We have customers who coat wafers in magnetron sputtering machines, and they need a DC power supply to drive the target. It should put at least 2.2 kW into the plasma at any voltage from 600 to 1,600 V, negative on the target. A machine keeps the same target material for months. Plasmas arc now and then: the supply has to cut off by itself and be back within 20 ms. The site gives it 208 V three-phase on a 15 A circuit, through a five-core cord 14 mm thick. Somebody will trip over that cord, so a 150 N tug mustn't reach the connections.

It goes into 4U of a standard 19-inch rack (EIA-310), on support rails, with other gear packed tight above and below. The sides and back are open to the room, which is clean and dry at 10 to 35 °C. Keep it within 700 mm deep, not counting plugged-in cables, and under 40 kg so two people can lift it. It should take 3 g knocks in transport. The machine's controller runs it through a 37-way D-sub, the host computer has a 9-way D-sub, and the chamber cable ends in a high-voltage UHF plug with a 5/8-24 thread. At the front people only want five lights: arc, setpoint, output, power and temperature. The vacuum, water and door contacts must each cut the power, and so must taking the lid off. Ten minutes after switch-off, nothing inside may be above 50 V.

We'll make 300 a year. We're an electronics and sheet-metal shop that assembles by hand, and there's money for three small dedicated tools at most.

The designer's answer:

**What the plasma and the rack ask for**

I design for 2,500 W at 500 to 1,800 V, which is 5 A at the low end and leaves margin on the brief. At 90% efficiency and 0.95 power factor the mains current is 2,780 / (1.73 × 208 × 0.95) = 8 A a phase, so a 15 A breaker suits the circuit.

The rack fixes the front at 482.6 × 177 mm. Two stock 25.4 × 50.8 mm angles as ears leave a body 431.8 mm wide. The rails carry the weight, so the underside must be flat. With gear above and below, air comes in at the back and leaves at the sides, which are open to the room.

**High voltage without a heavy mains transformer**

The simple way is a 60 Hz transformer and thyristors. A 2.5 kW one weighs some 25 kg alone, and a six-pulse thyristor bridge can be steered only every 2.8 ms, which is long for an arc. I rectify the mains first, to 208 × 1.35 = 280 V. A choke and two 1,000 µF cans smooth it, and four 600 V MOSFETs chop it at 25 kHz.

The transformer is two pairs of E 100/60/28 ferrites side by side, with a middle leg of 27.5 × 55 mm. Fourteen primary turns give 280 / (4 × 25,000 × 14 × 0.00151) = 0.13 T, well below saturation.

**One secondary, three ranges**

The top range needs 110 secondary turns: 280 × 110 / 14 = 2,200 V before regulation. Used alone at 600 V and 2.2 kW (3.7 A), that winding would draw pulses of 3.7 × 110 / 14 = 29 A in the primary. A tap at 49 turns brings them down to 13 A. So I tap at 49 and 73 turns, for ranges that end at 800, 1,200 and 1,800 V.

A high-voltage selector switch would change range from outside, but it takes room and adds contacts for a job done every few months. A tinned copper bar does it instead, screwed from a common brass post to one of three others. Each tap is 30 mm from the common post, and neighbouring taps are 42 mm apart, so the bar's holes cannot bridge two taps.

**Keeping kilovolts off the metal**

The secondary stops 20 mm short of each end of the barrier over the primary, which with the barrier's 1.5 mm makes 21.5 mm of creepage. The tap plate is G10 laminate on 70 mm insulating spacers.

Each rectifier arm has two 3,300 V diodes in series. A 1 mm alumina pad, as under the transistors, would leave only 5.5 mm from a diode's back to the sink. The diodes therefore sit on 10 mm alumina blocks, with (25 − 16) / 2 + 10 = 14.5 mm. The price is up to about 1.2 K/W through each block. PEEK screws and laminate bars clamp them.

**Surviving an arc**

The output choke uses the same ferrites with 3 mm of total gap and 110 turns: µ0 × 110² × 0.00151 / 0.003 = 7.7 mH. With the full 2,200 V across it, current rises by 0.29 A/µs, so a comparator has time to stop the pulses. At 5 A it holds about 0.1 J, which still runs into the arc after cut-off. A smaller choke would hold less but let the current rise faster.

**Three heavy cores, one strap**

The bus choke is a steel EI 120 core. Stacked 55 mm deep it has the same 120 × 100 × 55 mm envelope as the ferrites, so one folded strap fits all three. Its lips and wings locate the core, and a sponge squeezed from 10 to 6.5 mm presses it down with an estimated 500 N. The steel core weighs 4 kg; at 3 g that is 120 N.

A 10 × 25 mm bar across the floor between the wound parts keeps it flat. Its second moment, 13,000 mm⁴, is ten times that of the whole 3 mm floor.

**Air from the back, out at the sides**

Two 120 mm fans sit behind the two heat sinks, whose fins hang between legs so that the floor closes the duct. I estimate under 280 W of loss and 150 m³/h, which warms the air by 280 / (1.2 × 1,005 × 0.042) = 6 K. Sixty slots in each wall give 106 cm² together, or 3.9 m/s. Only about a fifth of the air passes the fins; the rest goes over the sinks to the other parts.

**A case that stays open until the end**

A folded tub would save screws, but its walls would be in the way of every nut along the sides. I use a flat floor, two channel-shaped walls, two end panels and a flat cover, all in 5052 aluminium. The floor is 3 mm and the others 2.5 mm. At 300 a year these are laser-cut or punched and, floor and cover apart, folded, with pressed-in nuts and studs (the cover's one stud is welded). That asks for one bend radius per sheet and holes clear of the bends. Countersunk screws keep floor, cover and sides flush. Floor, walls, cover and front are powder-coated with bare earth points; the rear panel is only passivated, so its sockets and earth stud make contact.

Logic sits on a tray on four 115 mm posts, 6 mm above the straps. A clear 4 mm acrylic shield covers it 45 mm higher. It is 540 mm long and ends 2.5 mm from the front panel and 3 mm from the rear panel's lip; at 504 mm it would leave 17.5 and 24 mm, which a finger can pass.

**Cord, lid and interlocks**

A folded bracket holds an M25 gland beside the terminals and stays in place when their cover comes off. On the lid, a 20 mm striker passes through an 11 mm hole in the shield to a microswitch. That switch and a thermal switch on each sink are in series with the contactor's coil. The vacuum, water and door contacts come in through the 37-way port, and the logic closes the coil's other end only while all three are shut. The shield's hole is off centre, so the lid cannot go on reversed.

**Bought parts and the three tools**

Breaker, filter, contactor, fans, connectors, semiconductors, ferrites and the steel choke's bobbin are bought. The dedicated tools are a mould for the ferrite bobbin, used twice in each supply, a die for the heat-sink profile, and a cutting die for the sponges. The bobbin is flame-retardant glass-filled PBT, with 2 mm walls less 0.6° of draft.

**Order of assembly**

1. Press in studs and nuts; build the sinks with their boards, and the wound parts.
2. Screw sinks, posts and crossbar to the floor from below; add cores, mains units, cans and taps from above, with the wires that go under the cans' and taps' screws.
3. Fit the walls, the dressed rear and front panels, then the ears.
4. Wire the rest of the power side, lower the tray, plug in its cables, and fit shield and cover.
5. Fit gland bracket and terminal cover.

**Check against the brief**

- 2.2 kW at 600 to 1,600 V: designed for 2.5 kW at 500 to 1,800 V; to be tested.
- Negative on the target: met, the rectifier's minus runs through the output choke to the socket's pin, and the return goes to the earthed rear panel.
- Arc recovery in 20 ms: estimated 9 ms; to be tested.
- 15 A circuit: 8 A calculated; to be tested.
- 14 mm cord: met, the gland takes 11 to 18 mm.
- 150 N on the cord: the bracket reaches about 110 MPa, just over half its yield; the gland's grip is to be tested.
- Rack: met, 482.6 × 177 mm, slots at 465.1 × 101.6 mm.
- Depth: 632 mm over the present terminal cover's screws; to be worked out again with the box for terminals and breaker.
- Mass: met, 33 kg.
- 3 g knocks: the straps have margin; the whole is to be tested.
- 35 °C room: sinks estimated 25 K warmer, against 80 °C cut-outs; to be tested.
- Connectors and five lights: met.
- Interlocks: to be tested one by one.
- 50 V after ten minutes: missed at the inlet, where the terminals and wires up to the breaker stay at 208 V until the cord itself is isolated. Before release, terminals and breaker must move into a closed box of their own outside the rear panel, so that only switched wires enter the case; its depth has to be worked out within the 700 mm. Behind the breaker the cans hold ½ × 0.002 × 280² = 78 J; estimated two minutes; to be tested.
- Three tools: met.

Weak spots I accept: changing range means isolating, waiting ten minutes and removing lid and shield. The two ports share the logic's ground without isolation. 
One more I don't accept; it must change before release. An ordinary low-voltage UHF plug also fits the output; as both have the same thread, the chamber cable's plug must get a keyed collar, without which the supply stays off. The collar's key and the switch that senses it have to be worked out. The model still lacks two changes: the closed box for terminals and breaker, and the keyed collar with its switch.

design.py (build123d, millimetres) builds the pieces and their assembly, and ends with product, the parts list, where each made piece names the folder of its shop programs. Its other words: bodies: what moves as one, the first standing still; joins: how the copies of a body hold; joints: a tree, each at 0 in the pose drawn; holds_by: the pair that keeps a setting, or hand, or load; stops: copies that meet at the end of a range; order: each copy with the way it comes from, and how far; show: about six seconds of the product at work; part_of: the larger machine; yearly: how many are made in a year; spec: the ratings, loads, sizes and flows of such a product; harnesses: wires and cables with their ends, holds and runs, cut to length. Part 1 of 2:

FILE: design.py
"""DC magnetron sputtering supply for a 4U rack: 208 V three-phase in, 2.5 kW at 500 to 1800 V out."""

from math import radians, tan

from build123d import *


# Case
RACK_W, HEIGHT = 482.6, 177  # EIA-310, 4U
SLOT_SPAN, SLOT_RISE, SLOT_L, SLOT_W = 465.1, 101.6, 10.5, 7  # EIA-310, for M6
CASE_W, DEPTH, FLOOR_W, COVER_W = 431.8, 584, 431, 428
FLOOR_T, WALL_T, SHEET_T, FILM_T = 3, 2.5, 2, 0.25
WALL_H = HEIGHT - FLOOR_T - WALL_T
MID_Z = FLOOR_T + WALL_H / 2
WALL_FLANGE, WALL_NOTCH, RECESS = 20, 13, 6
PANEL_PLAY = 0.3  # at each wall, for two coats and a bend's scatter
PANEL_W, PANEL_H, PANEL_FLANGE = CASE_W - 2 * (WALL_T + PANEL_PLAY), WALL_H - 0.5, 40
EAR_W, EAR_LEG, EAR_T, EAR_H, EAR_R = (RACK_W - CASE_W) / 2, 50.8, 4.8, 175, 1.5
LID_SCREW_X, LID_SCREW_Y, LID_SCREW_PITCH = 206, 54, 163
SIDE_SCREW_Y, SIDE_SCREW_PITCH = 32, 60
RIB_SIZE, RIB_Y, RIB_PITCH, LIP_W, LIP_HOLE, LIP_SPAN = (388, 10, 25), 135, 120, 24, 15, 140  # they keep the floor flat
VENT_YS, VENT_Z, VENT_L, VENT_W, VENT_PITCH, VENT_COUNT = (250, 420), 127, 23, 4, (8, 27), (15, 2)
OVERLAY_AT, OVERLAY_SIZE, LABEL_AT, LABEL_SIZE = (-181.5, 141), (51, 35.5), (173.5, 15), (56, 14.5)
LAMP_X, LAMP_Z, LAMP_PITCH, LAMP_WINDOW, LAMP_SLOT = -195.5, 138, 5.1, 3.3, 4

# Holes for fasteners, by thread
CLEAR = {3: 3.4, 4: 4.5, 5: 5.5, 6: 6.6}
CLINCH_HOLE = {3: 4.2, 4: 5.4}
PITCH = {3: 0.5, 4: 0.7, 5: 0.8, 25: 1.5}
HEAD_D, HEAD_H, COUNTERSINK = 7.5, 2.2, 8.6  # DIN 965 M4 in DIN 74 A
HEAD_DEPTH = COUNTERSINK / 2 - 2
THREAD_L, CHIP_ROOM, WAVE_T = 10, 2, 0.5

# Rear panel, as x and height
MAINS_X, POLE_PITCH = -155, 10
BLOCK_AT, BLOCK_SIZE, BLOCK_DEPTH, BLOCK_SPAN, BLOCK_FLANGE = (-183, 49), (22, 52), 22, 66, 4
HOOD_AT, HOOD_W, HOOD_H, HOOD_DEPTH, HOOD_SPAN = (-159, BLOCK_AT[1]), 90, 84, 52, 66
BRACKET_W, BRACKET_FOOT, BRACKET_HOLES, GLAND_D, GLAND_OFF = 78, 26, [(-17, -28), (-17, 28)], 25, 24
BRACKET_AT = (HOOD_AT[0] + HOOD_W / 2, HOOD_AT[1])
BREAKER_AT, BREAKER_SIZE, BREAKER_POLES, BREAKER_SCREWS = (MAINS_X, 128), (57, 64, 48), (19, 44), (38.1, 52.4)
PIVOT_DEPTH, THROW = 5, 50
FAN_XS, FAN_Z, FAN_W, FAN_DEPTH, FAN_SPAN, GUARD_T = (-25, 105), 74, 120, 38, 105, 1.6
SOCKET_AT, SOCKET_SPAN, SOCKET_DEPTH, SOCKET_FLANGE, UHF_D, UHF_PITCH = (187, 85), 18.3, 16, 2, 15.88, 1.058  # UHF jack, 5/8-24
USER_AT, USER_SPAN, HOST_AT, HOST_SPAN, PORT_DEPTH, PORT_FLANGE = (130, 150), 63.5, (15, 150), 25, 14, 1  # D-sub 37 and 9
PORTS = ((USER_AT, USER_SPAN), (HOST_AT, HOST_SPAN))
EARTH_AT, EARTH_WASHER_T, EARTH_NUT_H, REAR_BOND, RETURN_AT = (-105, 110), 0.7, 5.2, (-100, 34), (SOCKET_AT[0], 38)

# Floor, as x and y
FILTER_AT, FILTER_L, FILTER_SPAN, TERMINAL_Z = (MAINS_X, 420), 114, (69, 60), 42
CONTACTOR_AT, CONTACTOR_W, CONTACTOR_L, CONTACTOR_HOLES, COIL_Z = (MAINS_X, 280), 45, 58, [(-17, -36), (17, 36)], 66
AUX_AT, AUX_L, AUX_SPAN, AUX_COIL_TOP = (MAINS_X, 172), 56, (64, 44), 53
BRIDGE_AT, BRIDGE_H, TAB_X, TAB_PITCH, TAB_H = (-100, 222), 9.5, 10, 9, 12
CAN_X, CAN_Y, CAN_PITCH, CAN_D, CAN_H, CAN_POLES, CAN_FEET = -45, 212, 66, 51, 85, 22.2, 66
BUS_CHOKE_AT, CHOKE_AT, TRANSFORMER_AT = (-85, 78), (100, 78), (50, 226)
TAP_AT, TAP_SIZE, TAP_SPAN, TAP_Z, TAP_COMMON, TAP_REACH = (152, 230), (76, 110), (62, 96), 70, (14, 0), 30
TAP_POST_SIZE, TAP_LUG_OFF, TAP_TAB_SIZE = (24, 10, 15), 14, (10, 12, 35)
POST_XS, POST_YS, POST_L, POST_AF, STUB_L, RELIEF_D, RELIEF_W = (-93, 180), (150, 455), 115, 10, 14, 3.8, 2
FOOT_T, LAMINATE_T, FLOOR_BONDS, FRONT_BOND_Z = 1.5, 5, [(-112, 510), (-150, 28)], 58
FLOOR_TIE, SINK_TIE, TRAY_TIES, WALL_TIES = (-187, 280), (45, 100), [(-90, 240), (-95, 290)], [(200, 60), (320, 80), (400, 90)]

# Heat sinks and the boards on them
SINK_W, SINK_L, SINK_H, SINK_BASE, SINK_Y, FIN_PITCH, FIN_COUNT = 120, 200, 50, 10, 425, 12, 7
BOARD_T, BOARD_L = 1.6, 170
BOARD_SHIFT = (BOARD_L - SINK_L) / 2
INVERTER_ROWS, RECTIFIER_ROWS, DEVICE_PITCH, THERMOSTAT_AT = (26,), (-44, -4), 30, (-18, 102)
DEVICE_T, LEAD_PITCH, LEAD_REACH, LEAD_RISE = 5, 5.45, 16, 14  # TO-247
WAFER_SIZE, WAFER_T, WAFER_SHIFT = (25, 40), 1, -5  # the pads reach on under the leads
PLINTH_SIZE, PLINTH_T = (25, 30), 10  # 14.5 mm of creepage from a diode's back to the sink
SNUBBER_AT, SNUBBER_SIZE, SNUBBER_FOOT, SNUBBER_SPAN, SNUBBER_LEADS, SNUBBER_OHMS = (0, 48), (46, 56, 13), 5, 57, 30, 82000

# Wound parts
CORE_L, CORE_H, CORE_DEPTH = 120, 100, 55
FERRITE_LEG, FERRITE_WINDOW, STEEL_LEG, STEEL_WINDOW = 27.5, (22.8, 47), 40, (20, 60)  # E 100/60/28, EI 120
FERRITE_GAP, STEEL_GAP, BOBBIN_T, DRAFT = 1.5, 2, 2, 0.6
BOBBIN_PLAY, END_PLAY = 0.6, 1.5  # sintered cores scatter by 2%
PRIMARY_T, BARRIER_T, SECONDARY_T, CHOKE_T, BUS_COIL_T, CHOKE_MARGIN, PRIMARY_LEADS = 4, 1.5, 8.5, 7.5, 5, 6, 14
SECONDARY_MARGIN = 20  # 21.5 mm of creepage round the barrier to the primary
STRAP_ROOM, STRAP_FOOT, STRAP_SPAN, STRAP_WING, STRAP_WING_Z = WALL_T + 1, 20, (152, 30), (14, 16), 30
CUSHION_SIZE, CUSHION_R, CUSHION_T, CUSHION_GAP = (90, 40), 3, 10, 6.5

# Tray, shield and small boards
TRAY_RIM, TRAY_FLANGE, SHIELD_LIFT, SHIELD_SIZE, SHIELD_Y, SHIELD_T = 14, 14, 45, (388, 540), 281, 4  # no finger passes the shield's ends
TAP_WINDOW_AT, TAP_WINDOW = (TAP_AT[0] - 10, TAP_AT[1]), (80, 100)
STRIKER_AT, STRIKER_D, STRIKER_L, STRIKER_HOLE = (-45, 250), 8, 20, 11
SWITCH_T, SWITCH_TAB_X, SWITCH_TAB_PITCH = 10.3, 18, 7
SWITCH_HOLES, SWITCH_POINT, OVERTRAVEL, ROLLER_D = [(-11.1, -5.15), (11.1, 5.15)], 20.7, 0.8, 4.8  # microswitch DIN 41635 A, roller lever
ROLLER_TOP = SWITCH_HOLES[0][1] + SWITCH_POINT - OVERTRAVEL
TRAY_Z = FLOOR_T + POST_L + SHEET_T
SWITCH_LIFT = HEIGHT - WALL_T - STRIKER_L - ROLLER_TOP - TRAY_Z
CARRIER_AT = (STRIKER_AT[0] - SWITCH_TAB_X, STRIKER_AT[1] + SWITCH_T / 2)
CARRIER_W, CARRIER_H, CARRIER_FOOT, CARRIER_HOLES, CARRIER_SETTING = 36, 32, 22, [(-10, 15), (10, 15)], 4
LOGIC_Y, LOGIC_SIZE, LOGIC_LIFT, LAMP_HEADER = 368, (250, 150), 8, (-25, -66)
LAMP_BOARD_SIZE, LAMP_BOARD_HOLES, LAMP_BOARD_LIFT, LAMP_PLUG = (48, 38), [(8, -13), (8, 13)], 5, (10, 0)


def grid(dx, dy, nx=2, ny=2, at=(0, 0)):
    return [(at[0] + (i - (nx - 1) / 2) * dx, at[1] + (j - (ny - 1) / 2) * dy) for j in range(ny) for i in range(nx)]


def shift(points, dx, dy):
    return [(x + dx, y + dy) for x, y in points]


def devices(rows):
    return [p for y in rows for p in grid(DEVICE_PITCH, 0, 4, 1, (0, y))]


def clamps(rows):
    return [p for y in rows for p in grid(2 * DEVICE_PITCH, 0, 2, 1, (0, y))]


def across_ribbon(ways, pins):
    """A D-sub's two rows alternate across its ribbon."""
    long_row = (ways + 1) // 2
    return {str(2 * pin - 1 if pin <= long_row else 2 * (pin - long_row)): net for pin, net in pins.items()}


# Nets of the logic board's cables, by pin
LAMP_WIRES = "+5V +5V L_ARC L_SET L_OUT L_HOT GND GND GND GND"
DRIVE_WIRES = "DRIVE_A +24V BYPASS CT_A CT_B DRIVE_B"
HOST_WIRES = across_ribbon(9, {2: "HOST_TX", 3: "HOST_RX", 5: "GND"})
USER_WIRES = across_ribbon(37, {
    2: "U_ON", 3: "U_SET", 21: "U_ARC", 5: "U_MODE_I", 6: "U_MODE_P", 7: "U_START", 14: "U_STOP", 11: "U_AUX", 12: "U_VACUUM", 13: "U_WATER",
    19: "GND", 36: "GND", 23: "U_VOLTS", 24: "U_WATTS", 25: "U_AMPS", 26: "U_RAMP", 27: "U_LEVEL", 32: "U_REF"})

# Hole patterns
LID_SCREWS = [(x, LID_SCREW_Y + i * LID_SCREW_PITCH) for x in (-LID_SCREW_X, LID_SCREW_X) for i in range(4)]
SIDE_SCREW_ZS = [HEIGHT / 2 + i * SIDE_SCREW_PITCH for i in (-1, 0, 1)]
EAR_SCREWS, REAR_SCREWS = ([(y, z) for z in SIDE_SCREW_ZS] for y in (SIDE_SCREW_Y, DEPTH - SIDE_SCREW_Y))
LAMPS = grid(0, LAMP_PITCH, 1, 5, (LAMP_X - OVERLAY_AT[0], LAMP_Z - OVERLAY_AT[1]))
FANS = [(x, FAN_Z) for x in FAN_XS]
FAN_SCREWS = [p for at in FANS for p in grid(FAN_SPAN, FAN_SPAN, at=at)]
BLOCK_SCREWS, HOOD_SCREWS, BRACKET_SCREWS = grid(0, BLOCK_SPAN, 1, 2, BLOCK_AT), grid(0, HOOD_SPAN, 1, 2, HOOD_AT), shift(BRACKET_HOLES, *BRACKET_AT)
SOCKET_SCREWS, CARRIER_SCREWS = grid(SOCKET_SPAN, SOCKET_SPAN, at=SOCKET_AT), shift(CARRIER_HOLES, *CARRIER_AT)
JACK_SCREWS = [p for at, span in PORTS for p in grid(span, 0, 2, 1, at)]
RIB_SCREWS, LIP_SCREWS = grid(RIB_PITCH, 0, 4, 1, (0, RIB_Y)), grid(LIP_SPAN, 0, 2, 1, (0, DEPTH - RECESS - LIP_HOLE))
CANS, CAN_SCREWS = grid(0, CAN_PITCH, 1, 2, (CAN_X, CAN_Y)), grid(CAN_POLES, CAN_PITCH, at=(CAN_X, CAN_Y))
STRAP_STUDS = grid(*STRAP_SPAN, at=BUS_CHOKE_AT) + grid(*STRAP_SPAN[::-1], at=TRANSFORMER_AT) + grid(*STRAP_SPAN, at=CHOKE_AT)
UNIT_STUDS = grid(*FILTER_SPAN, at=FILTER_AT) + shift(CONTACTOR_HOLES, *CONTACTOR_AT) + grid(*AUX_SPAN, at=AUX_AT) + grid(CAN_FEET, CAN_PITCH, at=(CAN_X, CAN_Y))
TAP_STUDS = grid(*TAP_SPAN, at=TAP_AT)
STUDS = STRAP_STUDS + UNIT_STUDS + TAP_STUDS + FLOOR_BONDS
# The bar reaches from the common post to each tap, but not from one tap to another.
TAPS = [TAP_COMMON] + shift([(0, TAP_REACH), (-TAP_REACH, 0), (0, -TAP_REACH)], *TAP_COMMON)
TAP_LUGS, TAP_POSTS = (shift(TAPS[:1], off, 0) + shift(TAPS[1:], -off, 0) for off in (TAP_LUG_OFF, TAP_LUG_OFF / 2))
POSTS = [(x, y) for y in POST_YS for x in POST_XS]
TRAY_X, TRAY_Y, POST_SPAN = sum(POST_XS) / 2, sum(POST_YS) / 2, (POST_XS[1] - POST_XS[0], POST_YS[1] - POST_YS[0])
LOGIC_HOLES = grid(LOGIC_SIZE[0] / 2 - 5, LOGIC_SIZE[1] - 30, 3, 2)
BOARD_HOLES, SINK_FEET = grid(SINK_W - SINK_BASE, BOARD_L - 10), grid(SINK_W - SINK_BASE, SINK_L - 40)
SNUBBER_SCREWS = grid(SNUBBER_SPAN, 0, 2, 1, SNUBBER_AT)
INVERTER_TAPPED, RECTIFIER_TAPPED = clamps(INVERTER_ROWS) + [THERMOSTAT_AT], clamps(RECTIFIER_ROWS) + SNUBBER_SCREWS + [THERMOSTAT_AT]
MODULE_SCREWS = [p for x in FAN_XS for p in shift(SINK_FEET, x, SINK_Y)] + POSTS + RIB_SCREWS

ON = (Align.CENTER, Align.CENTER, Align.MIN)
UNDER = (Align.CENTER, Align.CENTER, Align.MAX)


# Sheet metal


def bent(t, length, *corners):
    """A sheet along y, folded at the corners (x, z) of its middle line with an inside radius of t."""
    with BuildPart() as sheet:
        with BuildSketch(Plane.XZ):
            with BuildLine():
                FilletPolyline(*corners, radius=1.5 * t)
            trace(line_width=t)
        extrude(amount=length / 2, both=True)
    return sheet.part


def channel(t, length, width, leg):
    x = (width - t) / 2
    return bent(t, length, (-x, leg), (-x, t / 2), (x, t / 2), (x, leg))


def hat(t, length, width, height, foot, lip):
    """Two legs with feet on z = 0, and a lip that hangs from each of the other two sides."""
    half = [((width - t) / 2, height - t / 2), ((width - t) / 2, t / 2), (width / 2 + foot, t / 2)]
    with BuildPart() as sheet:
        add(bent(t, length - 6 * t, *[(-x, z) for x, z in reversed(half)], *half))
        with Locations((0, 0, height)):
            add(channel(t, width - 6 * t, length, lip), rotation=(180, 0, 90))
    return sheet.part


def plate(size, t, radius, *holes):
    """A flat piece with round corners; each set of holes is a diameter and its places."""
    with BuildPart() as flat:
        with BuildSketch():
            RectangleRounded(*size, radius)
            for d, places in holes:
                with Locations(places):
                    Circle(d / 2, mode=Mode.SUBTRACT)
        extrude(amount=t)
    return flat.part


def make_floor():
    with BuildPart() as floor:
        Box(FLOOR_W, DEPTH, FLOOR_T, align=(Align.CENTER, Align.MIN, Align.MIN))
        fillet(floor.edges().filter_by(Axis.Z), 1)
        with Locations(STUDS + [BRIDGE_AT]):
            Hole(2)
        with Locations([Pos(p) * Rot(X=180) for p in LID_SCREWS + MODULE_SCREWS + LIP_SCREWS]):
            CounterSinkHole(CLEAR[4] / 2, COUNTERSINK / 2, counter_sink_angle=90)
    return floor.part


def make_top_cover():
    with BuildPart() as cover:
        Box(COVER_W, DEPTH, WALL_T, align=(Align.CENTER, Align.MIN, Align.MAX))
        fillet(cover.edges().filter_by(Axis.Z), 1)
        with Locations(LID_SCREWS):
            CounterSinkHole(CLEAR[4] / 2, COUNTERSINK / 2, counter_sink_angle=90)
    return cover.part


def make_left_wall():
    with BuildPart() as wall:
        with Locations(Pos(Z=MID_Z) * Rot(Y=90)):
            add(channel(WALL_T, DEPTH, WALL_H, WALL_FLANGE).moved(Pos(Y=DEPTH / 2)))
        with BuildSketch(Plane.YZ):
            with Locations(grid(DEPTH, WALL_H, at=(DEPTH / 2, MID_Z))):  # the flanges end behind the panels
                Rectangle(2 * WALL_NOTCH, 5 * WALL_T)
            with Locations([p for y in VENT_YS for p in grid(*VENT_PITCH, *VENT_COUNT, (y, VENT_Z))]):
                SlotOverall(VENT_L, VENT_W, rotation=90)
            with Locations(EAR_SCREWS):
                Circle(CLEAR[4] / 2)
        extrude(amount=WALL_FLANGE, mode=Mode.SUBTRACT)
        with Locations([Pos(0, y, z) * Rot(Y=-90) for y, z in REAR_SCREWS]):
            CounterSinkHole(CLEAR[4] / 2, COUNTERSINK / 2, counter_sink_angle=90)
        with Locations(shift(LID_SCREWS[:4], CASE_W / 2, 0)):
            Hole(CLINCH_HOLE[4] / 2)
    return wall.part


def make_right_wall():
    return mirror(make_left_wall(), Plane.YZ)


def end_panel():
    """Front or rear: its face on z = 0, y the height, and a flange with clinch nuts at each wall."""
    with BuildPart() as panel:
        with Locations((0, MID_Z)):
            add(channel(WALL_T, PANEL_H, PANEL_W, PANEL_FLANGE))
        with Locations([(x, y, 2 * WALL_T + 1) for x, y in grid(0, PANEL_H, 1, 2, (0, MID_Z))]):
            Box(CASE_W, 5 * WALL_T, PANEL_FLANGE, align=ON, mode=Mode.SUBTRACT)
        with Locations([Pos(0, z, SIDE_SCREW_Y - RECESS) * Rot(Y=90) for z in SIDE_SCREW_ZS]):
            Hole(CLINCH_HOLE[4] / 2)
    return panel.part


def make_front_panel():
    with BuildPart() as panel:
        add(end_panel(), rotation=(0, 180, 0))
        with BuildSketch(), Locations((LAMP_X, LAMP_Z)):  # under the overlay
            SlotCenterToCenter(4 * LAMP_PITCH, LAMP_SLOT, rotation=90)
        extrude(amount=-WALL_T, mode=Mode.SUBTRACT)
        with Locations(shift(LAMP_BOARD_HOLES, *OVERLAY_AT)):  # under the overlay
            Hole(CLINCH_HOLE[3] / 2)
        with Locations(Pos(-PANEL_W / 2, FRONT_BOND_Z, RECESS - SIDE_SCREW_Y) * Rot(Y=-90)):  # for the earth wire's stud
            Hole(2, WALL_T)
    return panel.part


def make_rear_panel():
    lip_l = CASE_W - 2 * WALL_FLANGE - 8
    with BuildPart() as panel:
        add(end_panel())
        with BuildSketch():
            with Locations(grid(0, PANEL_H, 1, 2, (0, MID_Z))):  # bend reliefs
                RectangleRounded(lip_l + 2 * WALL_T, 6 * WALL_T, 1)
        extrude(amount=WALL_T, mode=Mode.SUBTRACT)
        with Locations((0, FLOOR_T + PANEL_H / 2)):  # the lower lip lies on the floor
            add(channel(WALL_T, lip_l, PANEL_H, LIP_W), rotation=(0, 0, 90))
        with Locations([Pos(x, FLOOR_T, LIP_HOLE) * Rot(X=90) for x, _ in LIP_SCREWS]):
            Hole(CLINCH_HOLE[4] / 2, WALL_T)
        with BuildSketch():
            for d, places in (
                (FAN_W - 6, FANS),
                (15, [SOCKET_AT]),
                (CLEAR[6], [EARTH_AT]),
                (CLEAR[5], FAN_SCREWS),
                (CLINCH_HOLE[4], BRACKET_SCREWS),
                (4, [REAR_BOND, RETURN_AT]),
                (CLEAR[3], SOCKET_SCREWS + grid(*BREAKER_SCREWS, at=BREAKER_AT)),
                (CLINCH_HOLE[3], BLOCK_SCREWS + HOOD_SCREWS),
            ):
                with Locations(places):
                    Circle(d / 2)
            for at, size in ((BLOCK_AT, BLOCK_SIZE), (BREAKER_AT, (48, 28))):
                with Locations(at):
                    RectangleRounded(*size, 1)
            for at, span in PORTS:  # D-sub cut-outs
                with Locations(at):
                    RectangleRounded(span - 4.5, 11.4, 1)
                    SlotCenterToCenter(span, 3.2)
        extrude(amount=WALL_T, mode=Mode.SUBTRACT)
    return panel.part


def make_rack_ear():
    with BuildPart() as ear:
        with BuildSketch():
            Rectangle(EAR_W, EAR_T, align=Align.MIN)
            Rectangle(EAR_T, EAR_LEG, align=Align.MIN)
        extrude(amount=EAR_H / 2, both=True)
        fillet(ear.edges().filter_by(Axis.Y).group_by(Axis.X)[-1], EAR_R)
        with BuildSketch(Plane.XZ):
            with Locations(grid(0, SLOT_RISE, 1, 2, ((SLOT_SPAN - CASE_W) / 2, 0))):
                SlotOverall(SLOT_L, SLOT_W)
        extrude(amount=-EAR_T, mode=Mode.SUBTRACT)
        with Locations([Pos(EAR_T, y, z - HEIGHT / 2) * Rot(Y=90) for y, z in EAR_SCREWS]):
            CounterSinkHole(CLEAR[4] / 2, COUNTERSINK / 2, counter_sink_angle=90)
    return ear.part


def make_status_overlay():
    return plate(OVERLAY_SIZE, FILM_T, 3, (LAMP_WINDOW, LAMPS))


def make_model_label():
    return plate(LABEL_SIZE, FILM_T, 1.5)


def make_gland_bracket():  # it holds the cord 45 mm in front of the terminals' entries, with the cover on or off
    with BuildPart() as bracket:
        add(bent(WALL_T, BRACKET_W, (-BRACKET_FOOT, WALL_T / 2), (-WALL_T / 2, WALL_T / 2), (-WALL_T / 2, HOOD_DEPTH - SHEET_T - 1)))
        with Locations(BRACKET_HOLES):
            Hole(CLEAR[4] / 2)
        with Locations(Pos(Z=GLAND_OFF) * Rot(Y=90)):
            Hole((GLAND_D + 0.5) / 2)
    return bracket.part


def make_mains_cover():  # the gland bracket closes its fourth side
    t, lip = SHEET_T, HOOD_DEPTH - 0.5
    with BuildPart() as hood:
        add(bent(t, HOOD_H - 6 * t, (HOOD_W / 2, t / 2), ((t - HOOD_W) / 2, t / 2), ((t - HOOD_W) / 2, lip)))
        with Locations((1.5 * t, 0)):
            add(channel(t, HOOD_W - 3 * t, HOOD_H, lip), rotation=(0, 0, 90))
        with GridLocations(0, HOOD_SPAN, 1, 2):
            Hole(CLEAR[3] / 2)
    return hood.part


def make_logic_tray():
    with BuildPart() as tray:
        add(channel(SHEET_T, POST_SPAN[1] + 2 * TRAY_RIM, POST_SPAN[0] + 2 * TRAY_RIM, TRAY_FLANGE), rotation=(0, 180, 0))
        with Locations(grid(*POST_SPAN)):
            Hole(CLEAR[5] / 2)
        with Locations(shift(LOGIC_HOLES, 0, LOGIC_Y - TRAY_Y) + shift(CARRIER_SCREWS, -TRAY_X, -TRAY_Y)):
            Hole(CLINCH_HOLE[3] / 2)
        with BuildSketch(), Locations(shift([TAP_WINDOW_AT], -TRAY_X, -TRAY_Y)):  # the tap bar is moved through this window
            RectangleRounded(*TAP_WINDOW, 6)
        extrude(amount=-SHEET_T, mode=Mode.SUBTRACT)
    return tray.part


def make_switch_carrier():  # its slots set the switch to the cover
    with BuildPart() as carrier:
        add(bent(SHEET_T, CARRIER_W, (CARRIER_FOOT, SHEET_T / 2), (SHEET_T / 2, SHEET_T / 2), (SHEET_T / 2, CARRIER_H)), rotation=(0, 0, 90))
        with Locations(CARRIER_HOLES):
            Hole(CLEAR[3] / 2)
        with BuildSketch(Plane.XZ), Locations(shift(SWITCH_HOLES, 0, SWITCH_LIFT)):
            SlotCenterToCenter(CARRIER_SETTING, CLEAR[3], rotation=90)
        extrude(amount=-SHEET_T, mode=Mode.SUBTRACT)
    return carrier.part


def make_safety_shield():
    return plate(SHIELD_SIZE, SHIELD_T, 6, (CLEAR[6], shift(POSTS, 0, -SHIELD_Y)), (STRIKER_HOLE, shift([STRIKER_AT], 0, -SHIELD_Y)))


def make_core_strap():  # lips locate the core's top and wings its foot
    depth, width = CORE_DEPTH + 2 * STRAP_ROOM, CORE_L + 2 * STRAP_ROOM
    with BuildPart() as strap:
        add(hat(WALL_T, depth, width, CORE_H + CUSHION_GAP + WALL_T, STRAP_FOOT, 18))
        with Locations(Plane((width / 2, 0, STRAP_WING_Z), (0, 1, 0), (-1, 0, 0))):
            add(channel(WALL_T, STRAP_WING[1], depth, STRAP_WING[0]))
        split(bisect_by=Plane.YZ)
        mirror(about=Plane.YZ)
        with Locations(grid(*STRAP_SPAN)):
            Hole(2.5)
    return strap.part


def make_core_cushion():
    return plate(CUSHION_SIZE, CUSHION_T, CUSHION_R)


# Posts, bars and taps


def blind_thread(d):
    """The room of a tapped hole under z = 0, with its chip room and drill point."""
    core, floor = (d - PITCH[d]) / 2, -THREAD_L - CHIP_ROOM
    with BuildPart() as hole:
        with BuildSketch(Plane.XZ):
            Polygon((0, 0), (d / 2, 0), (d / 2, -THREAD_L), (core, -THREAD_L), (core, floor), (0, floor - 0.6 * core), align=None)
        revolve()
    return hole.part


def make_guide_post():
    """An M5 stub stands on z = 0, and the far end is tapped M4."""
    with BuildPart() as post:
        with BuildSketch():
            RegularPolygon(POST_AF / 2, 6, major_radius=False)
        extrude(amount=-POST_L)
        with BuildSketch(Plane.XZ):
            Polygon((0, 0), (RELIEF_D / 2, 0), (RELIEF_D / 2, RELIEF_W), (2.5, RELIEF_W), (2.5, STUB_L - 0.6), (1.9, STUB_L), (0, STUB_L), align=None)
        revolve()
        with Locations((0, 0, -POST_L)):
            add(blind_thread(4), rotation=(180, 0, 0), mode=Mode.SUBTRACT)
    return post.part


def make_tap_post():
    """Two screws from below keep it from turning; from above, one hole takes the bar and the other the lug."""
    with BuildPart() as post:
        Box(*TAP_POST_SIZE, align=ON)
        with GridLocations(TAP_LUG_OFF, 0, 2, 1):
            Hole(2)
    return post.part


def make_tap_tab():
    with BuildPart() as tab:
        Box(*TAP_TAB_SIZE, align=ON)
        add(blind_thread(4), rotation=(180, 0, 0), mode=Mode.SUBTRACT)
    return tab.part


def make_floor_rib():
    with BuildPart() as rib:
        Box(*RIB_SIZE, align=ON)
        with Locations(shift(RIB_SCREWS, 0, -RIB_Y)):
            add(blind_thread(4), rotation=(180, 0, 0), mode=Mode.SUBTRACT)
    return rib.part


def make_tap_plate():
    return plate(TAP_SIZE, LAMINATE_T, 5, (CLEAR[4], grid(*TAP_SPAN) + TAPS + TAP_LUGS))


def make_tap_bar():
    return plate((TAP_REACH + 14, 12), SHEET_T, 4, (CLEAR[4], grid(TAP_REACH / 2, 0, 3, 1)))


def make_bus_bar():
    return plate((14, CAN_PITCH + 16), SHEET_T, 4, (CLEAR[5], grid(0, CAN_PITCH, 1, 2)))


def make_clamp_bar():
    with BuildPart() as bar:
        Box(DEVICE_PITCH + 14, 14, LAMINATE_T, align=ON)
        Hole(CLEAR[4] / 2)
    return bar.part


# Heat sinks and boards


def sink_section(top=0):
    """The fins hang between two legs, and the floor closes the duct."""
    x, inside, tip = SINK_W / 2, SINK_W / 2 - SINK_BASE, 2 - SINK_H
    fins = [(at + dx, z) for at, _ in grid(FIN_PITCH, 0, FIN_COUNT, 1) for dx, z in ((-2, -SINK_BASE), (-1, tip), (1, tip), (2, -SINK_BASE))]
    return [(-x, top), (-x, -SINK_H), (-inside, -SINK_H), (-inside, -SINK_BASE), *fins, (inside, -SINK_BASE), (inside, -SINK_H), (x, -SINK_H), (x, top)]


def heat_sink(tapped):
    with BuildPart() as sink:
        with BuildSketch(Plane.XZ):
            Polygon(*sink_section(), align=None)
        extrude(amount=SINK_L / 2, both=True)
        with Locations(shift(tapped, 0, BOARD_SHIFT)):
            Hole(2, SINK_BASE)
        with Locations(shift(BOARD_HOLES, 0, BOARD_SHIFT)):
            add(blind_thread(3), mode=Mode.SUBTRACT)
        with Locations([(x, y, -SINK_H) for x, y in SINK_FEET]):
            add(blind_thread(4), rotation=(180, 0, 0), mode=Mode.SUBTRACT)
    return sink.part


def make_inverter_sink():
    return heat_sink(INVERTER_TAPPED)


def make_rectifier_sink():
    return heat_sink(RECTIFIER_TAPPED)


def leads(count, at=(0, 0)):
    return grid(2 * LEAD_PITCH / (count - 1), 0, count, 1, (at[0], at[1] - LEAD_REACH))


def power_board(rows, count):
    """It lines the devices up by their leads; the clamp screws then go in through the large holes, and the leads are soldered last."""
    return plate((SINK_W, BOARD_L), BOARD_T, 2, (3.2, BOARD_HOLES), (9, clamps(rows)), (1.6, [p for at in devices(rows) for p in leads(count, at)]))


def make_inverter_board():
    return power_board(INVERTER_ROWS, 3)


def make_output_board():
    return power_board(RECTIFIER_ROWS, 2)


def make_logic_board():  # sensing, logic and predrive share one board, and its tap jumper isn't drawn
    return plate(LOGIC_SIZE, BOARD_T, 2, (3.2, LOGIC_HOLES))


def make_lamp_board():
    return plate(LAMP_BOARD_SIZE, BOARD_T, 2, (3.2, LAMP_BOARD_HOLES), (0.9, [p for at in LAMPS for p in grid(2.54, 0, 2, 1, at)]))


# Wound parts, each about its coil's axis z


def e_core(width, height, leg, window, gap, depth):
    with BuildPart() as core:
        Box(width, depth, height, align=ON)
        with Locations(grid(leg + window[0], 0, 2, 1)):
            Box(window[0], depth, window[1], align=ON, mode=Mode.SUBTRACT)
        if gap:
            Box(leg, depth, gap, align=ON, mode=Mode.SUBTRACT)
    return core.part


def make_ferrite(gap=0):
    return e_core(CORE_H, CORE_L / 2, FERRITE_LEG, FERRITE_WINDOW, gap, CORE_DEPTH / 2)


def make_e_stack():
    return e_core(CORE_L, CORE_H - STEEL_LEG / 2, STEEL_LEG, STEEL_WINDOW, STEEL_GAP, CORE_DEPTH)


def make_i_stack():
    with BuildPart() as stack:
        Box(CORE_L, CORE_DEPTH, STEEL_LEG / 2, align=UNDER)
    return stack.part


FORMER = BOBBIN_PLAY + BOBBIN_T
COIL_SIDE = CORE_DEPTH / 2 + FORMER
FERRITE_COIL_L, STEEL_COIL_L = (window - END_PLAY - 2 * BOBBIN_T for window in (2 * FERRITE_WINDOW[1], STEEL_WINDOW[1]))
PRIMARY_EXITS = grid(PRIMARY_LEADS, 0, 2, 1, (0, COIL_SIDE + PRIMARY_T / 2 + 0.5))


def round_leg(leg, build):
    """The outline that lies this far outside a core's middle leg."""
    with BuildSketch() as outline:
        RectangleRounded(leg + 2 * build, CORE_DEPTH + 2 * build, build)
    return outline.sketch


def bobbin(leg, window, length):
    """The bore widens toward both ends; tube and cheeks are drafted for two slides along x."""
    x, y, end, slope = leg / 2 + FORMER, CORE_DEPTH / 2 + FORMER, length / 2 + BOBBIN_T, tan(radians(DRAFT))
    rim = leg / 2 + window[0]
    with BuildPart() as former:
        with BuildSketch(Plane.XZ):
            Polygon((0, length / 2), (rim, length / 2 + rim * slope), (rim, end), (-rim, end), (-rim, length / 2 + rim * slope), align=None)
        extrude(amount=CORE_DEPTH, both=True)
        extrude(round_leg(leg, window[0] - 2), end, mode=Mode.INTERSECT)
        with BuildSketch() as tube:
            Polygon((0, -y), (x, x * slope - y), (x, y - x * slope), (0, y), (-x, y - x * slope), (-x, x * slope - y), align=None)
            fillet(tube.vertices().filter_by(lambda v: abs(v.X) > 1), FORMER)
        extrude(amount=end)
        with BuildSketch():
            Rectangle(leg + 2 * BOBBIN_PLAY, CORE_DEPTH + 2 * BOBBIN_PLAY)
        with BuildSketch(Plane.XY.offset(end)):
            Rectangle(leg + 2 * (BOBBIN_PLAY + end * slope), CORE_DEPTH + 2 * (BOBBIN_PLAY + end * slope))
        loft(mode=Mode.SUBTRACT)
        mirror(about=Plane.XY)
    return former.part


def lead_slot():
    with BuildPart() as slot:
        with Locations((0, COIL_SIDE + 0.5, FERRITE_COIL_L / 2)):
            Box(PRIMARY_LEADS + 6, FERRITE_WINDOW[0], BOBBIN_T, align=(Align.CENTER, Align.MIN, Align.MIN))
        fillet(slot.edges().filter_by(Axis.Z), 2)
    return slot.part


def make_ferrite_bobbin():
    with BuildPart() as former:
        add(bobbin(FERRITE_LEG, FERRITE_WINDOW, FERRITE_COIL_L))
        add(lead_slot(), mode=Mode.SUBTRACT)
    return former.part


def make_bus_choke_bobbin():
    return bobbin(STEEL_LEG, STEEL_WINDOW, STEEL_COIL_L)


def winding(leg, under, t, length):
    with BuildPart() as coil:
        with BuildSketch():
            add(round_leg(leg, FORMER + under + t))
            add(round_leg(leg, FORMER + under), mode=Mode.SUBTRACT)
        extrude(amount=length / 2, both=True)
    return coil.part


def make_primary_winding():
    return winding(FERRITE_LEG, 0, PRIMARY_T, FERRITE_COIL_L)


def make_winding_barrier():
    return winding(FERRITE_LEG, PRIMARY_T, BARRIER_T, FERRITE_COIL_L)


def make_secondary_winding():  # four layers with 0.5 mm of insulation between them are one solid, as on the output choke
    return winding(FERRITE_LEG, PRIMARY_T + BARRIER_T, SECONDARY_T, FERRITE_COIL_L - 2 * SECONDARY_MARGIN)


def make_output_choke_winding():
    return winding(FERRITE_LEG, 0, CHOKE_T, FERRITE_COIL_L - 2 * CHOKE_MARGIN)


def make_bus_choke_winding():
    return winding(STEEL_LEG, 0, BUS_COIL_T, STEEL_COIL_L)


# Bought units; on those of the rear panel, +z points into the case


def make_mains_block():
    with BuildPart() as block:
        Box(BLOCK_SIZE[0] - 1, BLOCK_SIZE[1] - 1, BLOCK_DEPTH, align=ON)
        Box(28, BLOCK_SPAN + 10, BLOCK_FLANGE, align=UNDER)
        Box(28, BLOCK_SIZE[1], 20, align=UNDER)
        with GridLocations(0, BLOCK_SPAN, 1, 2):
            Hole(CLEAR[3] / 2)
        with Locations((0, 0, BLOCK_DEPTH), (0, 0, -20), Pos(14, 0, -10) * Rot(Y=90)), GridLocations(0, POLE_PITCH, 1, 5):
            Hole(2.5, 8)
    return block.part


def make_gland():
    with BuildPart() as gland:
        add(hexagon(30, 20))
        Cylinder(14, 29, align=ON)
        fillet(gland.edges().sort_by(Axis.Z)[-1], 4)
        Cylinder(GLAND_D / 2, 10, align=UNDER)
        Hole(9)
    return gland.part


def make_breaker_handle():
    with BuildPart() as handle:
        Cylinder(7, 44, rotation=(0, 90, 0))
        Box(44, 6, 26, align=UNDER)
        fillet(handle.edges().group_by(Axis.Z)[0].filter_by(Axis.X), 2)
    return handle.part


def make_breaker():
    with BuildPart() as breaker:
        Box(*BREAKER_SIZE, align=ON)
        with Locations([Pos(Z=PIVOT_DEPTH) * Rot(X=a) for a in (-THROW / 2, THROW / 2)]):
            Cylinder(7.1, 44.4, rotation=(0, 90, 0), mode=Mode.SUBTRACT)
            Box(44.4, 6, 26, align=UNDER, mode=Mode.SUBTRACT)
        with Locations(grid(*BREAKER_SCREWS)):
            Hole(1.5, 7)
        with Locations((0, 0, BREAKER_SIZE[2])), GridLocations(*BREAKER_POLES, 3, 2):
            Hole(2.5, 8)
    return breaker.part


def make_fan_frame():
    with BuildPart() as frame:
        add(plate((FAN_W, FAN_W), FAN_DEPTH, 6, (FAN_W - 4, [(0, 0)]), (4.3, grid(FAN_SPAN, FAN_SPAN))))
        with Locations((0, 0, FAN_DEPTH)):
            Cylinder(23, 4, align=UNDER)
            Cylinder(6, 24, align=UNDER)
            Box(FAN_W, 5, 4, align=UNDER)
            Box(8, FAN_W, 4, align=UNDER)
    return frame.part


def make_fan_rotor():
    with BuildPart() as rotor:
        with Locations((0, 0, FAN_DEPTH - 4.1)):
            Cylinder(23, 31, align=UNDER)
            Hole(6.05, 20)
        with Locations((0, 0, 18)), PolarLocations(37, 7):
            Box(36, 28, 1.5, rotation=(45, 0, 0))
    return rotor.part


def make_fan_guard():
    with BuildPart() as guard:
        with BuildSketch():
            for r in range(58, 9, -8):
                Circle(r + GUARD_T / 2)
                Circle(r - GUARD_T / 2, mode=Mode.SUBTRACT)
            with PolarLocations(37, 4, 45):
                Rectangle(74, 3)
            with Locations(grid(FAN_SPAN, FAN_SPAN)):
                Circle(4.5)
                Circle(CLEAR[5] / 2, mode=Mode.SUBTRACT)
        extrude(amount=GUARD_T)
    return guard.part


def make_output_socket():
    with BuildPart() as socket:
        add(plate((25.4, 25.4), -SOCKET_FLANGE, 3, (CLEAR[3], grid(SOCKET_SPAN, SOCKET_SPAN))))
        Cylinder(UHF_D / 2, 18, align=UNDER)
        Cylinder(7, 10, align=ON)
        Cylinder(2, SOCKET_DEPTH, align=ON)
        with Locations((0, 0, -18)):
            Hole(6, 1.5)
            Hole(2, 13)
    return socket.part


def make_d_sub(span):
    with BuildPart() as port:
        add(plate((span + 6, 12.5), -PORT_FLANGE, 1, (CLEAR[3], grid(span, 0, 2, 1))))
        with BuildSketch() as shell:
            Trapezoid(span - 8.7, 7.9, 80, rotation=180)  # D-sub socket, IEC 60807-3
            fillet(shell.vertices(), 2)
        extrude(amount=-7)
        add(plate((span - 5.8, 10.7), PORT_DEPTH, 2))
    return port.part


def make_cover_switch():
    roller = (SWITCH_TAB_X, ROLLER_TOP - ROLLER_D / 2)
    with BuildPart() as switch:
        add(plate((27.8, 15.9), SWITCH_T, 2, (3.1, SWITCH_HOLES)))
        with BuildSketch(Plane.XY.offset(SWITCH_T / 2)):  # the lever stands as the cover's striker presses it
            with BuildLine():
                Line((-12, 7.5), roller)
            trace(line_width=0.5)
            with Locations(roller):
                Circle(ROLLER_D / 2)
        extrude(amount=ROLLER_D / 2, both=True)
        with Locations((SWITCH_TAB_X, 0, SWITCH_T / 2)), GridLocations(0, SWITCH_TAB_PITCH, 1, 2):
            Box(9, 0.5, 4.8)
    return switch.part


def make_striker():
    with BuildPart() as striker:
        Cylinder(STRIKER_D / 2, STRIKER_L, align=ON)
        Cylinder(2, THREAD_L + CHIP_ROOM, align=ON, mode=Mode.SUBTRACT)
    return striker.part


def terminal_unit(foot, holes, body, length):
    """A three-phase unit on a foot plate, with three terminals at each end."""
    with BuildPart() as unit:
        add(plate(foot, FOOT_T, 3, (CLEAR[4], holes)))
        add(plate(body[:2], body[2], 3))
        with Locations((0, 0, TERMINAL_Z)):
            Box(38, length, 20)
        with Locations([Pos(0, y, TERMINAL_Z) * Rot(X=90) for y in (-length / 2, length / 2)]), GridLocations(POLE_PITCH, 0, 3, 1):
            Hole(2.5, 8)
    return unit.part


def make_mains_filter():
    return terminal_unit((80, 90), grid(*FILTER_SPAN), (56, 90, 56), FILTER_L)


def make_contactor():
    with BuildPart() as contactor:
        add(terminal_unit((CONTACTOR_W, 84), CONTACTOR_HOLES, (CONTACTOR_W, 44, 78), CONTACTOR_L))
        with Locations(Pos(CONTACTOR_W / 2, 0, COIL_Z) * Rot(Y=90)), GridLocations(0, POLE_PITCH, 1, 2):
            Hole(2, 8)
    return contactor.part


def make_aux_transformer():
    with BuildPart() as aux:
        add(plate((78, AUX_L), FOOT_T, 3, (CLEAR[4], grid(*AUX_SPAN))))
        Box(78, 28, 67, align=ON)
        with Locations((0, 0, AUX_COIL_TOP)):
            add(plate((50, AUX_L), -38, 10))
    return aux.part


def make_input_bridge():
    with BuildPart() as bridge:
        add(plate((28.5, 28.5), BRIDGE_H, 2, (5, [(0, 0)])))
        with Locations(grid(0, TAB_PITCH, 1, 3, (-TAB_X, 0)) + grid(0, 2 * TAB_PITCH, 1, 2, (TAB_X, 0))):
            Box(6.3, 0.8, BRIDGE_H + TAB_H, align=ON)
    return bridge.part


def make_bus_capacitor():
    with BuildPart() as can:
        Cylinder(CAN_D / 2, CAN_H - 5, align=ON)
        fillet(can.edges().filter_by(GeomType.CIRCLE), 2)
        with Locations((0, 0, CAN_H)), GridLocations(CAN_POLES, 0, 2, 1):
            Cylinder(5, 5, align=UNDER)
            Hole(2.5, THREAD_L)
    return can.part


def make_capacitor_clamp():
    with BuildPart() as clamp:
        add(plate((CAN_FEET + 12, 12), FOOT_T, 3, (CLEAR[4], grid(CAN_FEET, 0, 2, 1))))
        Cylinder(CAN_D / 2 + 1, 20, align=ON)
        with Locations((0, CAN_D / 2 + 4, 13)):
            Box(6, 10, 12)
        Hole(CAN_D / 2)
    return clamp.part


def make_to247(count):
    with BuildPart() as device:
        Box(16, 21, DEVICE_T, align=ON)
        with Locations([(x, y, 2.4) for x, y in leads(count)]):
            Box(1.2, LEAD_REACH, 0.6, align=(Align.CENTER, Align.MIN, Align.MIN))
            Box(1.2, 0.6, LEAD_RISE + 0.5, align=ON)
    return device.part


def make_insulating_pad():
    return plate(WAFER_SIZE, WAFER_T, 1)


def make_insulating_block():
    return plate(PLINTH_SIZE, PLINTH_T, 1)


def make_snubber_resistor():
    with BuildPart() as resistor:
        add(plate((SNUBBER_SPAN + 10, SNUBBER_SIZE[1]), SNUBBER_FOOT, 4, (CLEAR[4], grid(SNUBBER_SPAN, 0, 2, 1))))
        add(plate(SNUBBER_SIZE[:2], SNUBBER_SIZE[2], 3))
    return resistor.part


def make_thermal_switch():
    with BuildPart() as switch:
        add(hexagon(16, 3, stud=(4, 6)))
        Cylinder(7.5, 12, align=ON)
        with GridLocations(TAB_PITCH, 0, 2, 1):
            Box(0.5, 4.8, 20, align=ON)
    return switch.part


def make_tie_mount():
    with BuildPart() as mount:
        Box(13, 13, 4, align=ON)
        with Locations((0, 0, 2)):
            Box(13, 4, 1.6, mode=Mode.SUBTRACT)
    return mount.part


def make_led():
    with BuildPart() as led:
        Cylinder(1.5, 5.2, align=ON)
        fillet(led.edges().sort_by(Axis.Z)[-1], 1.4)
        Cylinder(1.9, 1, align=ON)
        with GridLocations(2.54, 0, 2, 1):
            Box(0.5, 0.5, 4, align=UNDER)
    return led.part


# Fasteners


def hexagon(af, height, bore=0, depth=None, stud=None):
    """Nuts, spacers and bolts: a hexagon on z = 0, bored from the top, with a stud (d, length) below."""
    with BuildPart() as body:
        with BuildSketch():
            RegularPolygon(af / 2, 6, major_radius=False)
        extrude(amount=height)
        if bore:
            with Locations((0, 0, height)):
                Hole(bore / 2, depth)
        if stud:
            Cylinder(stud[0] / 2, stud[1], align=UNDER)
    return body.part


def make_spacer(length):
    return hexagon(5.5, length, 3, 7, (3, 6))


def make_round(d, height, bore=0):
    with BuildPart() as body:
        Cylinder(d / 2, height, align=ON)
        if bore:
            Hole(bore / 2)
    return body.part


def make_clinch_nut(d):
    across, height = {3: (6.3, 1.5), 4: (7.9, 2)}[d]
    with BuildPart() as nut:
        Cylinder(across / 2, height, align=ON)
        Cylinder(CLINCH_HOLE[d] / 2, 0.9, align=UNDER)
        Hole(d / 2)
    return nut.part


def make_lock_nut(d):
    af, flats, height = {3: (5.5, 2.4, 4), 4: (7, 3.2, 5)}[d]
    with BuildPart() as nut:
        add([hexagon(af, flats, d), make_round(af - 0.6, height, d)])
    return nut.part


def cross_recess(d):
    with BuildPart() as recess:
        Box(d, d / 5, d)
        Box(d / 5, d, d)
        Cone(d / 6, d / 2, d / 2, align=UNDER, mode=Mode.INTERSECT)
    return recess.part


def make_pan_screw(d, length):
    across, height = {3: (5.6, 2.4), 4: (8, 3.1), 5: (9.5, 3.7)}[d]
    with BuildPart() as screw:
        Cylinder(across / 2, height, align=ON)
        fillet(screw.edges().sort_by(Axis.Z)[-1], height / 2)
        Cylinder(d / 2, length, align=UNDER)
        with Locations((0, 0, height)):
            add(cross_recess(d), mode=Mode.SUBTRACT)
    return screw.part


def make_flush_screw(length):
    """The mouth of its countersink lies on z = 0."""
    with BuildPart() as screw:
        Cone(2, COUNTERSINK / 2, HEAD_DEPTH, align=UNDER)
        with Locations((0, 0, HEAD_H - HEAD_DEPTH)):
            Cylinder(HEAD_D / 2, length, align=UNDER, mode=Mode.INTERSECT)
            Cylinder(2, length, align=UNDER)
            add(cross_recess(4), mode=Mode.SUBTRACT)
    return screw.part


# Places
UP, DOWN, FORE, AFT, WEST, EAST = (0, 0, 1), (0, 0, -1), (0, -1, 0), (0, 1, 0), (-1, 0, 0), (1, 0, 0)
FLIP = Rot(Y=180)
FLOOR = Pos(Z=FLOOR_T)
LEFT, RIGHT = (Plane.YZ.offset(x).location for x in (-CASE_W / 2, CASE_W / 2))
FRONT, REAR = (Pos(Y=y) * Rot(X=90) for y in (RECESS, DEPTH - RECESS))
STATUS, BRACKET = FRONT * Pos(OVERLAY_AT), REAR * Pos(BRACKET_AT) * Rot(X=180)
GLAND = BRACKET * Pos(Z=GLAND_OFF) * Rot(Y=90)
BREAKER = REAR * Pos(*BREAKER_AT, WALL_T)
CARRIER = Pos(*CARRIER_AT, TRAY_Z)
SWITCH, STRIKER = CARRIER * Pos(Z=SWITCH_LIFT) * Rot(X=90), Pos(*STRIKER_AT, HEIGHT - WALL_T) * FLIP
PANEL_STUDS = [REAR * Pos(REAR_BOND), LEFT * Pos(SIDE_SCREW_Y, FRONT_BOND_Z, WALL_T + PANEL_PLAY), REAR * Pos(RETURN_AT)]
EARTH_SEATS = [REAR * Pos(*EARTH_AT, z) * FLIP for z in (0, -EARTH_WASHER_T - EARTH_NUT_H)]
INVERTER, RECTIFIER = (FLOOR * Pos(x, SINK_Y + BOARD_SHIFT, SINK_H) for x in FAN_XS)
TRANSISTORS, DIODES = INVERTER * Pos(Z=WAFER_T), RECTIFIER * Pos(Z=PLINTH_T)
SEATS = ((TRANSISTORS, INVERTER_ROWS), (DIODES, RECTIFIER_ROWS))
STRAPS = (FLOOR * Pos(BUS_CHOKE_AT), FLOOR * Pos(TRANSFORMER_AT) * Rot(Z=90), FLOOR * Pos(CHOKE_AT))
BUS_CHOKE, TRANSFORMER, CHOKE = (place * Pos(Z=CORE_H / 2) * Rot(Y=a) for place, a in zip(STRAPS, (0, 90, 90)))
BUS_COIL, MAIN_COIL, CHOKE_COIL = (core * Pos(Z=way * END_PLAY / 2) for core, way in ((BUS_CHOKE, -1), (TRANSFORMER, 1), (CHOKE, 1)))
TAP = FLOOR * Pos(*TAP_AT, TAP_Z)
TAP_TOP = TAP * Pos(Z=LAMINATE_T + TAP_POST_SIZE[2])
TAP_BAR = TAP_TOP * Pos(TAP_COMMON) * Pos(X=-TAP_REACH / 2)
LOGIC = Pos(TRAY_X, LOGIC_Y, TRAY_Z - SHEET_T + LOGIC_LIFT)
TIES = [
    ("Floor-1", FLOOR * Pos(FLOOR_TIE)),
    *[("Logic tray-1", Pos(*at, TRAY_Z)) for at in TRAY_TIES],
    *[("Right wall-1", Pos(CASE_W / 2 - WALL_T, *at) * Rot(Y=-90)) for at in WALL_TIES],
    ("Rectifier heat sink-1", RECTIFIER * Pos(SINK_TIE) * Rot(Z=-90)),
]


def spread(piece, place, points, z=0, turn=Rot()):
    return [place * Pos(x, y, z) * turn * piece for x, y in points]


def both_walls(piece, points, out, inward=False):
    """Copies on the left and the right wall, this far outside them."""
    turn = FLIP if inward else Rot()
    return spread(piece, LEFT, points, -out, FLIP * turn) + spread(piece, RIGHT, points, out, turn)


if __name__ == "__main__":
    ear, led, bobbin_e100 = make_rack_ear(), make_led(), make_ferrite_bobbin()
    ferrite, gapped, pad, bar = make_ferrite(), make_ferrite(FERRITE_GAP), make_insulating_pad(), make_clamp_bar()
    strap, cushion = make_core_strap(), make_core_cushion()
    clinch, lock_nut, nut_m3 = make_clinch_nut(4), make_lock_nut(4), make_lock_nut(3)
    wave_m4, wave_m5 = make_round(9, WAVE_T, 4.3), make_round(10, WAVE_T, 5.3)
    flush, m3x6, m3x10, m4x10 = make_flush_screw(10), make_pan_screw(3, 6), make_pan_screw(3, 10), make_pan_screw(4, 10)
    halves, clamp_top = grid(0, CORE_DEPTH / 2, 1, 2), DEVICE_T + LAMINATE_T
    assembly = Compound(children=[
        Pos() * make_floor(),  # Floor-1
        Pos(X=-CASE_W / 2) * make_left_wall(),  # Left wall-1
        Pos(X=CASE_W / 2) * make_right_wall(),  # Right wall-1
        FRONT * make_front_panel(),  # Front panel-1
        REAR * make_rear_panel(),  # Rear panel-1
        Pos(Z=HEIGHT) * make_top_cover(),  # Top cover-1
        Pos(-CASE_W / 2, 0, HEIGHT / 2) * FLIP * ear,  # Rack ear-1
        Pos(CASE_W / 2, 0, HEIGHT / 2) * ear,  # Rack ear-2
        *spread(clinch, FLOOR, LID_SCREWS, WALL_T),  # Floor clinch nut
        *spread(clinch, FLOOR, LID_SCREWS, WALL_H - WALL_T, FLIP),  # Cover clinch nut
        *both_walls(clinch, EAR_SCREWS, -2 * WALL_T - PANEL_PLAY, inward=True),  # Front clinch nut
        *both_walls(clinch, REAR_SCREWS, -2 * WALL_T - PANEL_PLAY, inward=True),  # Rear clinch nut
        *spread(flush, Pos(), LID_SCREWS, HEIGHT),  # Cover screw
        *spread(flush, Pos(), LID_SCREWS, 0, FLIP),  # Floor screw
        *spread(flush, Pos(), MODULE_SCREWS, 0, FLIP),  # Module screw
        *spread(clinch, FLOOR, LIP_SCREWS, WALL_T),  # Lip clinch nut
        *spread(flush, Pos(), LIP_SCREWS, 0, FLIP),  # Lip screw
        FLOOR * Pos(Y=RIB_Y) * make_floor_rib(),  # Floor rib-1
        *both_walls(make_flush_screw(14), EAR_SCREWS, EAR_T),  # Ear screw
        *both_walls(flush, REAR_SCREWS, 0),  # Rear screw
        *spread(make_round(4, 12), Pos(), STUDS),  # Floor stud
        Pos(BRIDGE_AT) * make_round(4, 20),  # Bridge stud-1
        STATUS * make_status_overlay(),  # Status overlay-1
        FRONT * Pos(LABEL_AT) * make_model_label(),  # Model label-1
        *spread(make_round(4.2, LAMP_BOARD_LIFT, 3), STATUS, LAMP_BOARD_HOLES, 0, FLIP),  # Lamp board standoff
        STATUS * Pos(Z=-LAMP_BOARD_LIFT - BOARD_T) * make_lamp_board(),  # Lamp board-1

        *spread(led, STATUS, LAMPS[::4], -LAMP_BOARD_LIFT),  # Red LED
        *spread(led, STATUS, LAMPS[1:4], -LAMP_BOARD_LIFT),  # Green LED
        *spread(m3x6, STATUS, LAMP_BOARD_HOLES, -LAMP_BOARD_LIFT - BOARD_T, FLIP),  # Lamp board screw
        *spread(make_clinch_nut(3), REAR, BLOCK_SCREWS + HOOD_SCREWS, WALL_T),  # Inlet clinch nut
        REAR * Pos(BLOCK_AT) * make_mains_block(),  # Mains block-1
        *spread(m3x10, REAR, BLOCK_SCREWS, -BLOCK_FLANGE, FLIP),  # Block screw
        *spread(clinch, REAR, BRACKET_SCREWS, WALL_T),  # Bracket clinch nut
        BRACKET * make_gland_bracket(),  # Gland bracket-1
        *spread(m4x10, BRACKET, BRACKET_HOLES, WALL_T),  # Bracket screw
        GLAND * make_gland(),  # Cable gland-1
        GLAND * Pos(Z=-WALL_T) * FLIP * hexagon(32, 6, GLAND_D),  # Gland nut-1
        *spread(make_spacer(HOOD_DEPTH - SHEET_T), REAR, HOOD_SCREWS, 0, FLIP),  # Mains cover spacer
        REAR * Pos(*HOOD_AT, -HOOD_DEPTH) * make_mains_cover(),  # Mains cover-1
        *spread(make_pan_screw(3, 8), REAR, HOOD_SCREWS, -HOOD_DEPTH, FLIP),  # Mains cover screw
        BREAKER * make_breaker(),  # Breaker-1
        BREAKER * Pos(Z=PIVOT_DEPTH) * Rot(X=-THROW / 2) * make_breaker_handle(),  # Breaker handle-1
        *spread(make_pan_screw(3, 8), BREAKER, grid(*BREAKER_SCREWS), -WALL_T, FLIP),  # Breaker screw
        REAR * Pos(*EARTH_AT, WALL_T) * hexagon(10, 4, stud=(6, 20)),  # Earth stud-1
        *[seat * make_round(11, EARTH_WASHER_T, 6.4) for seat in EARTH_SEATS],  # Toothed washer
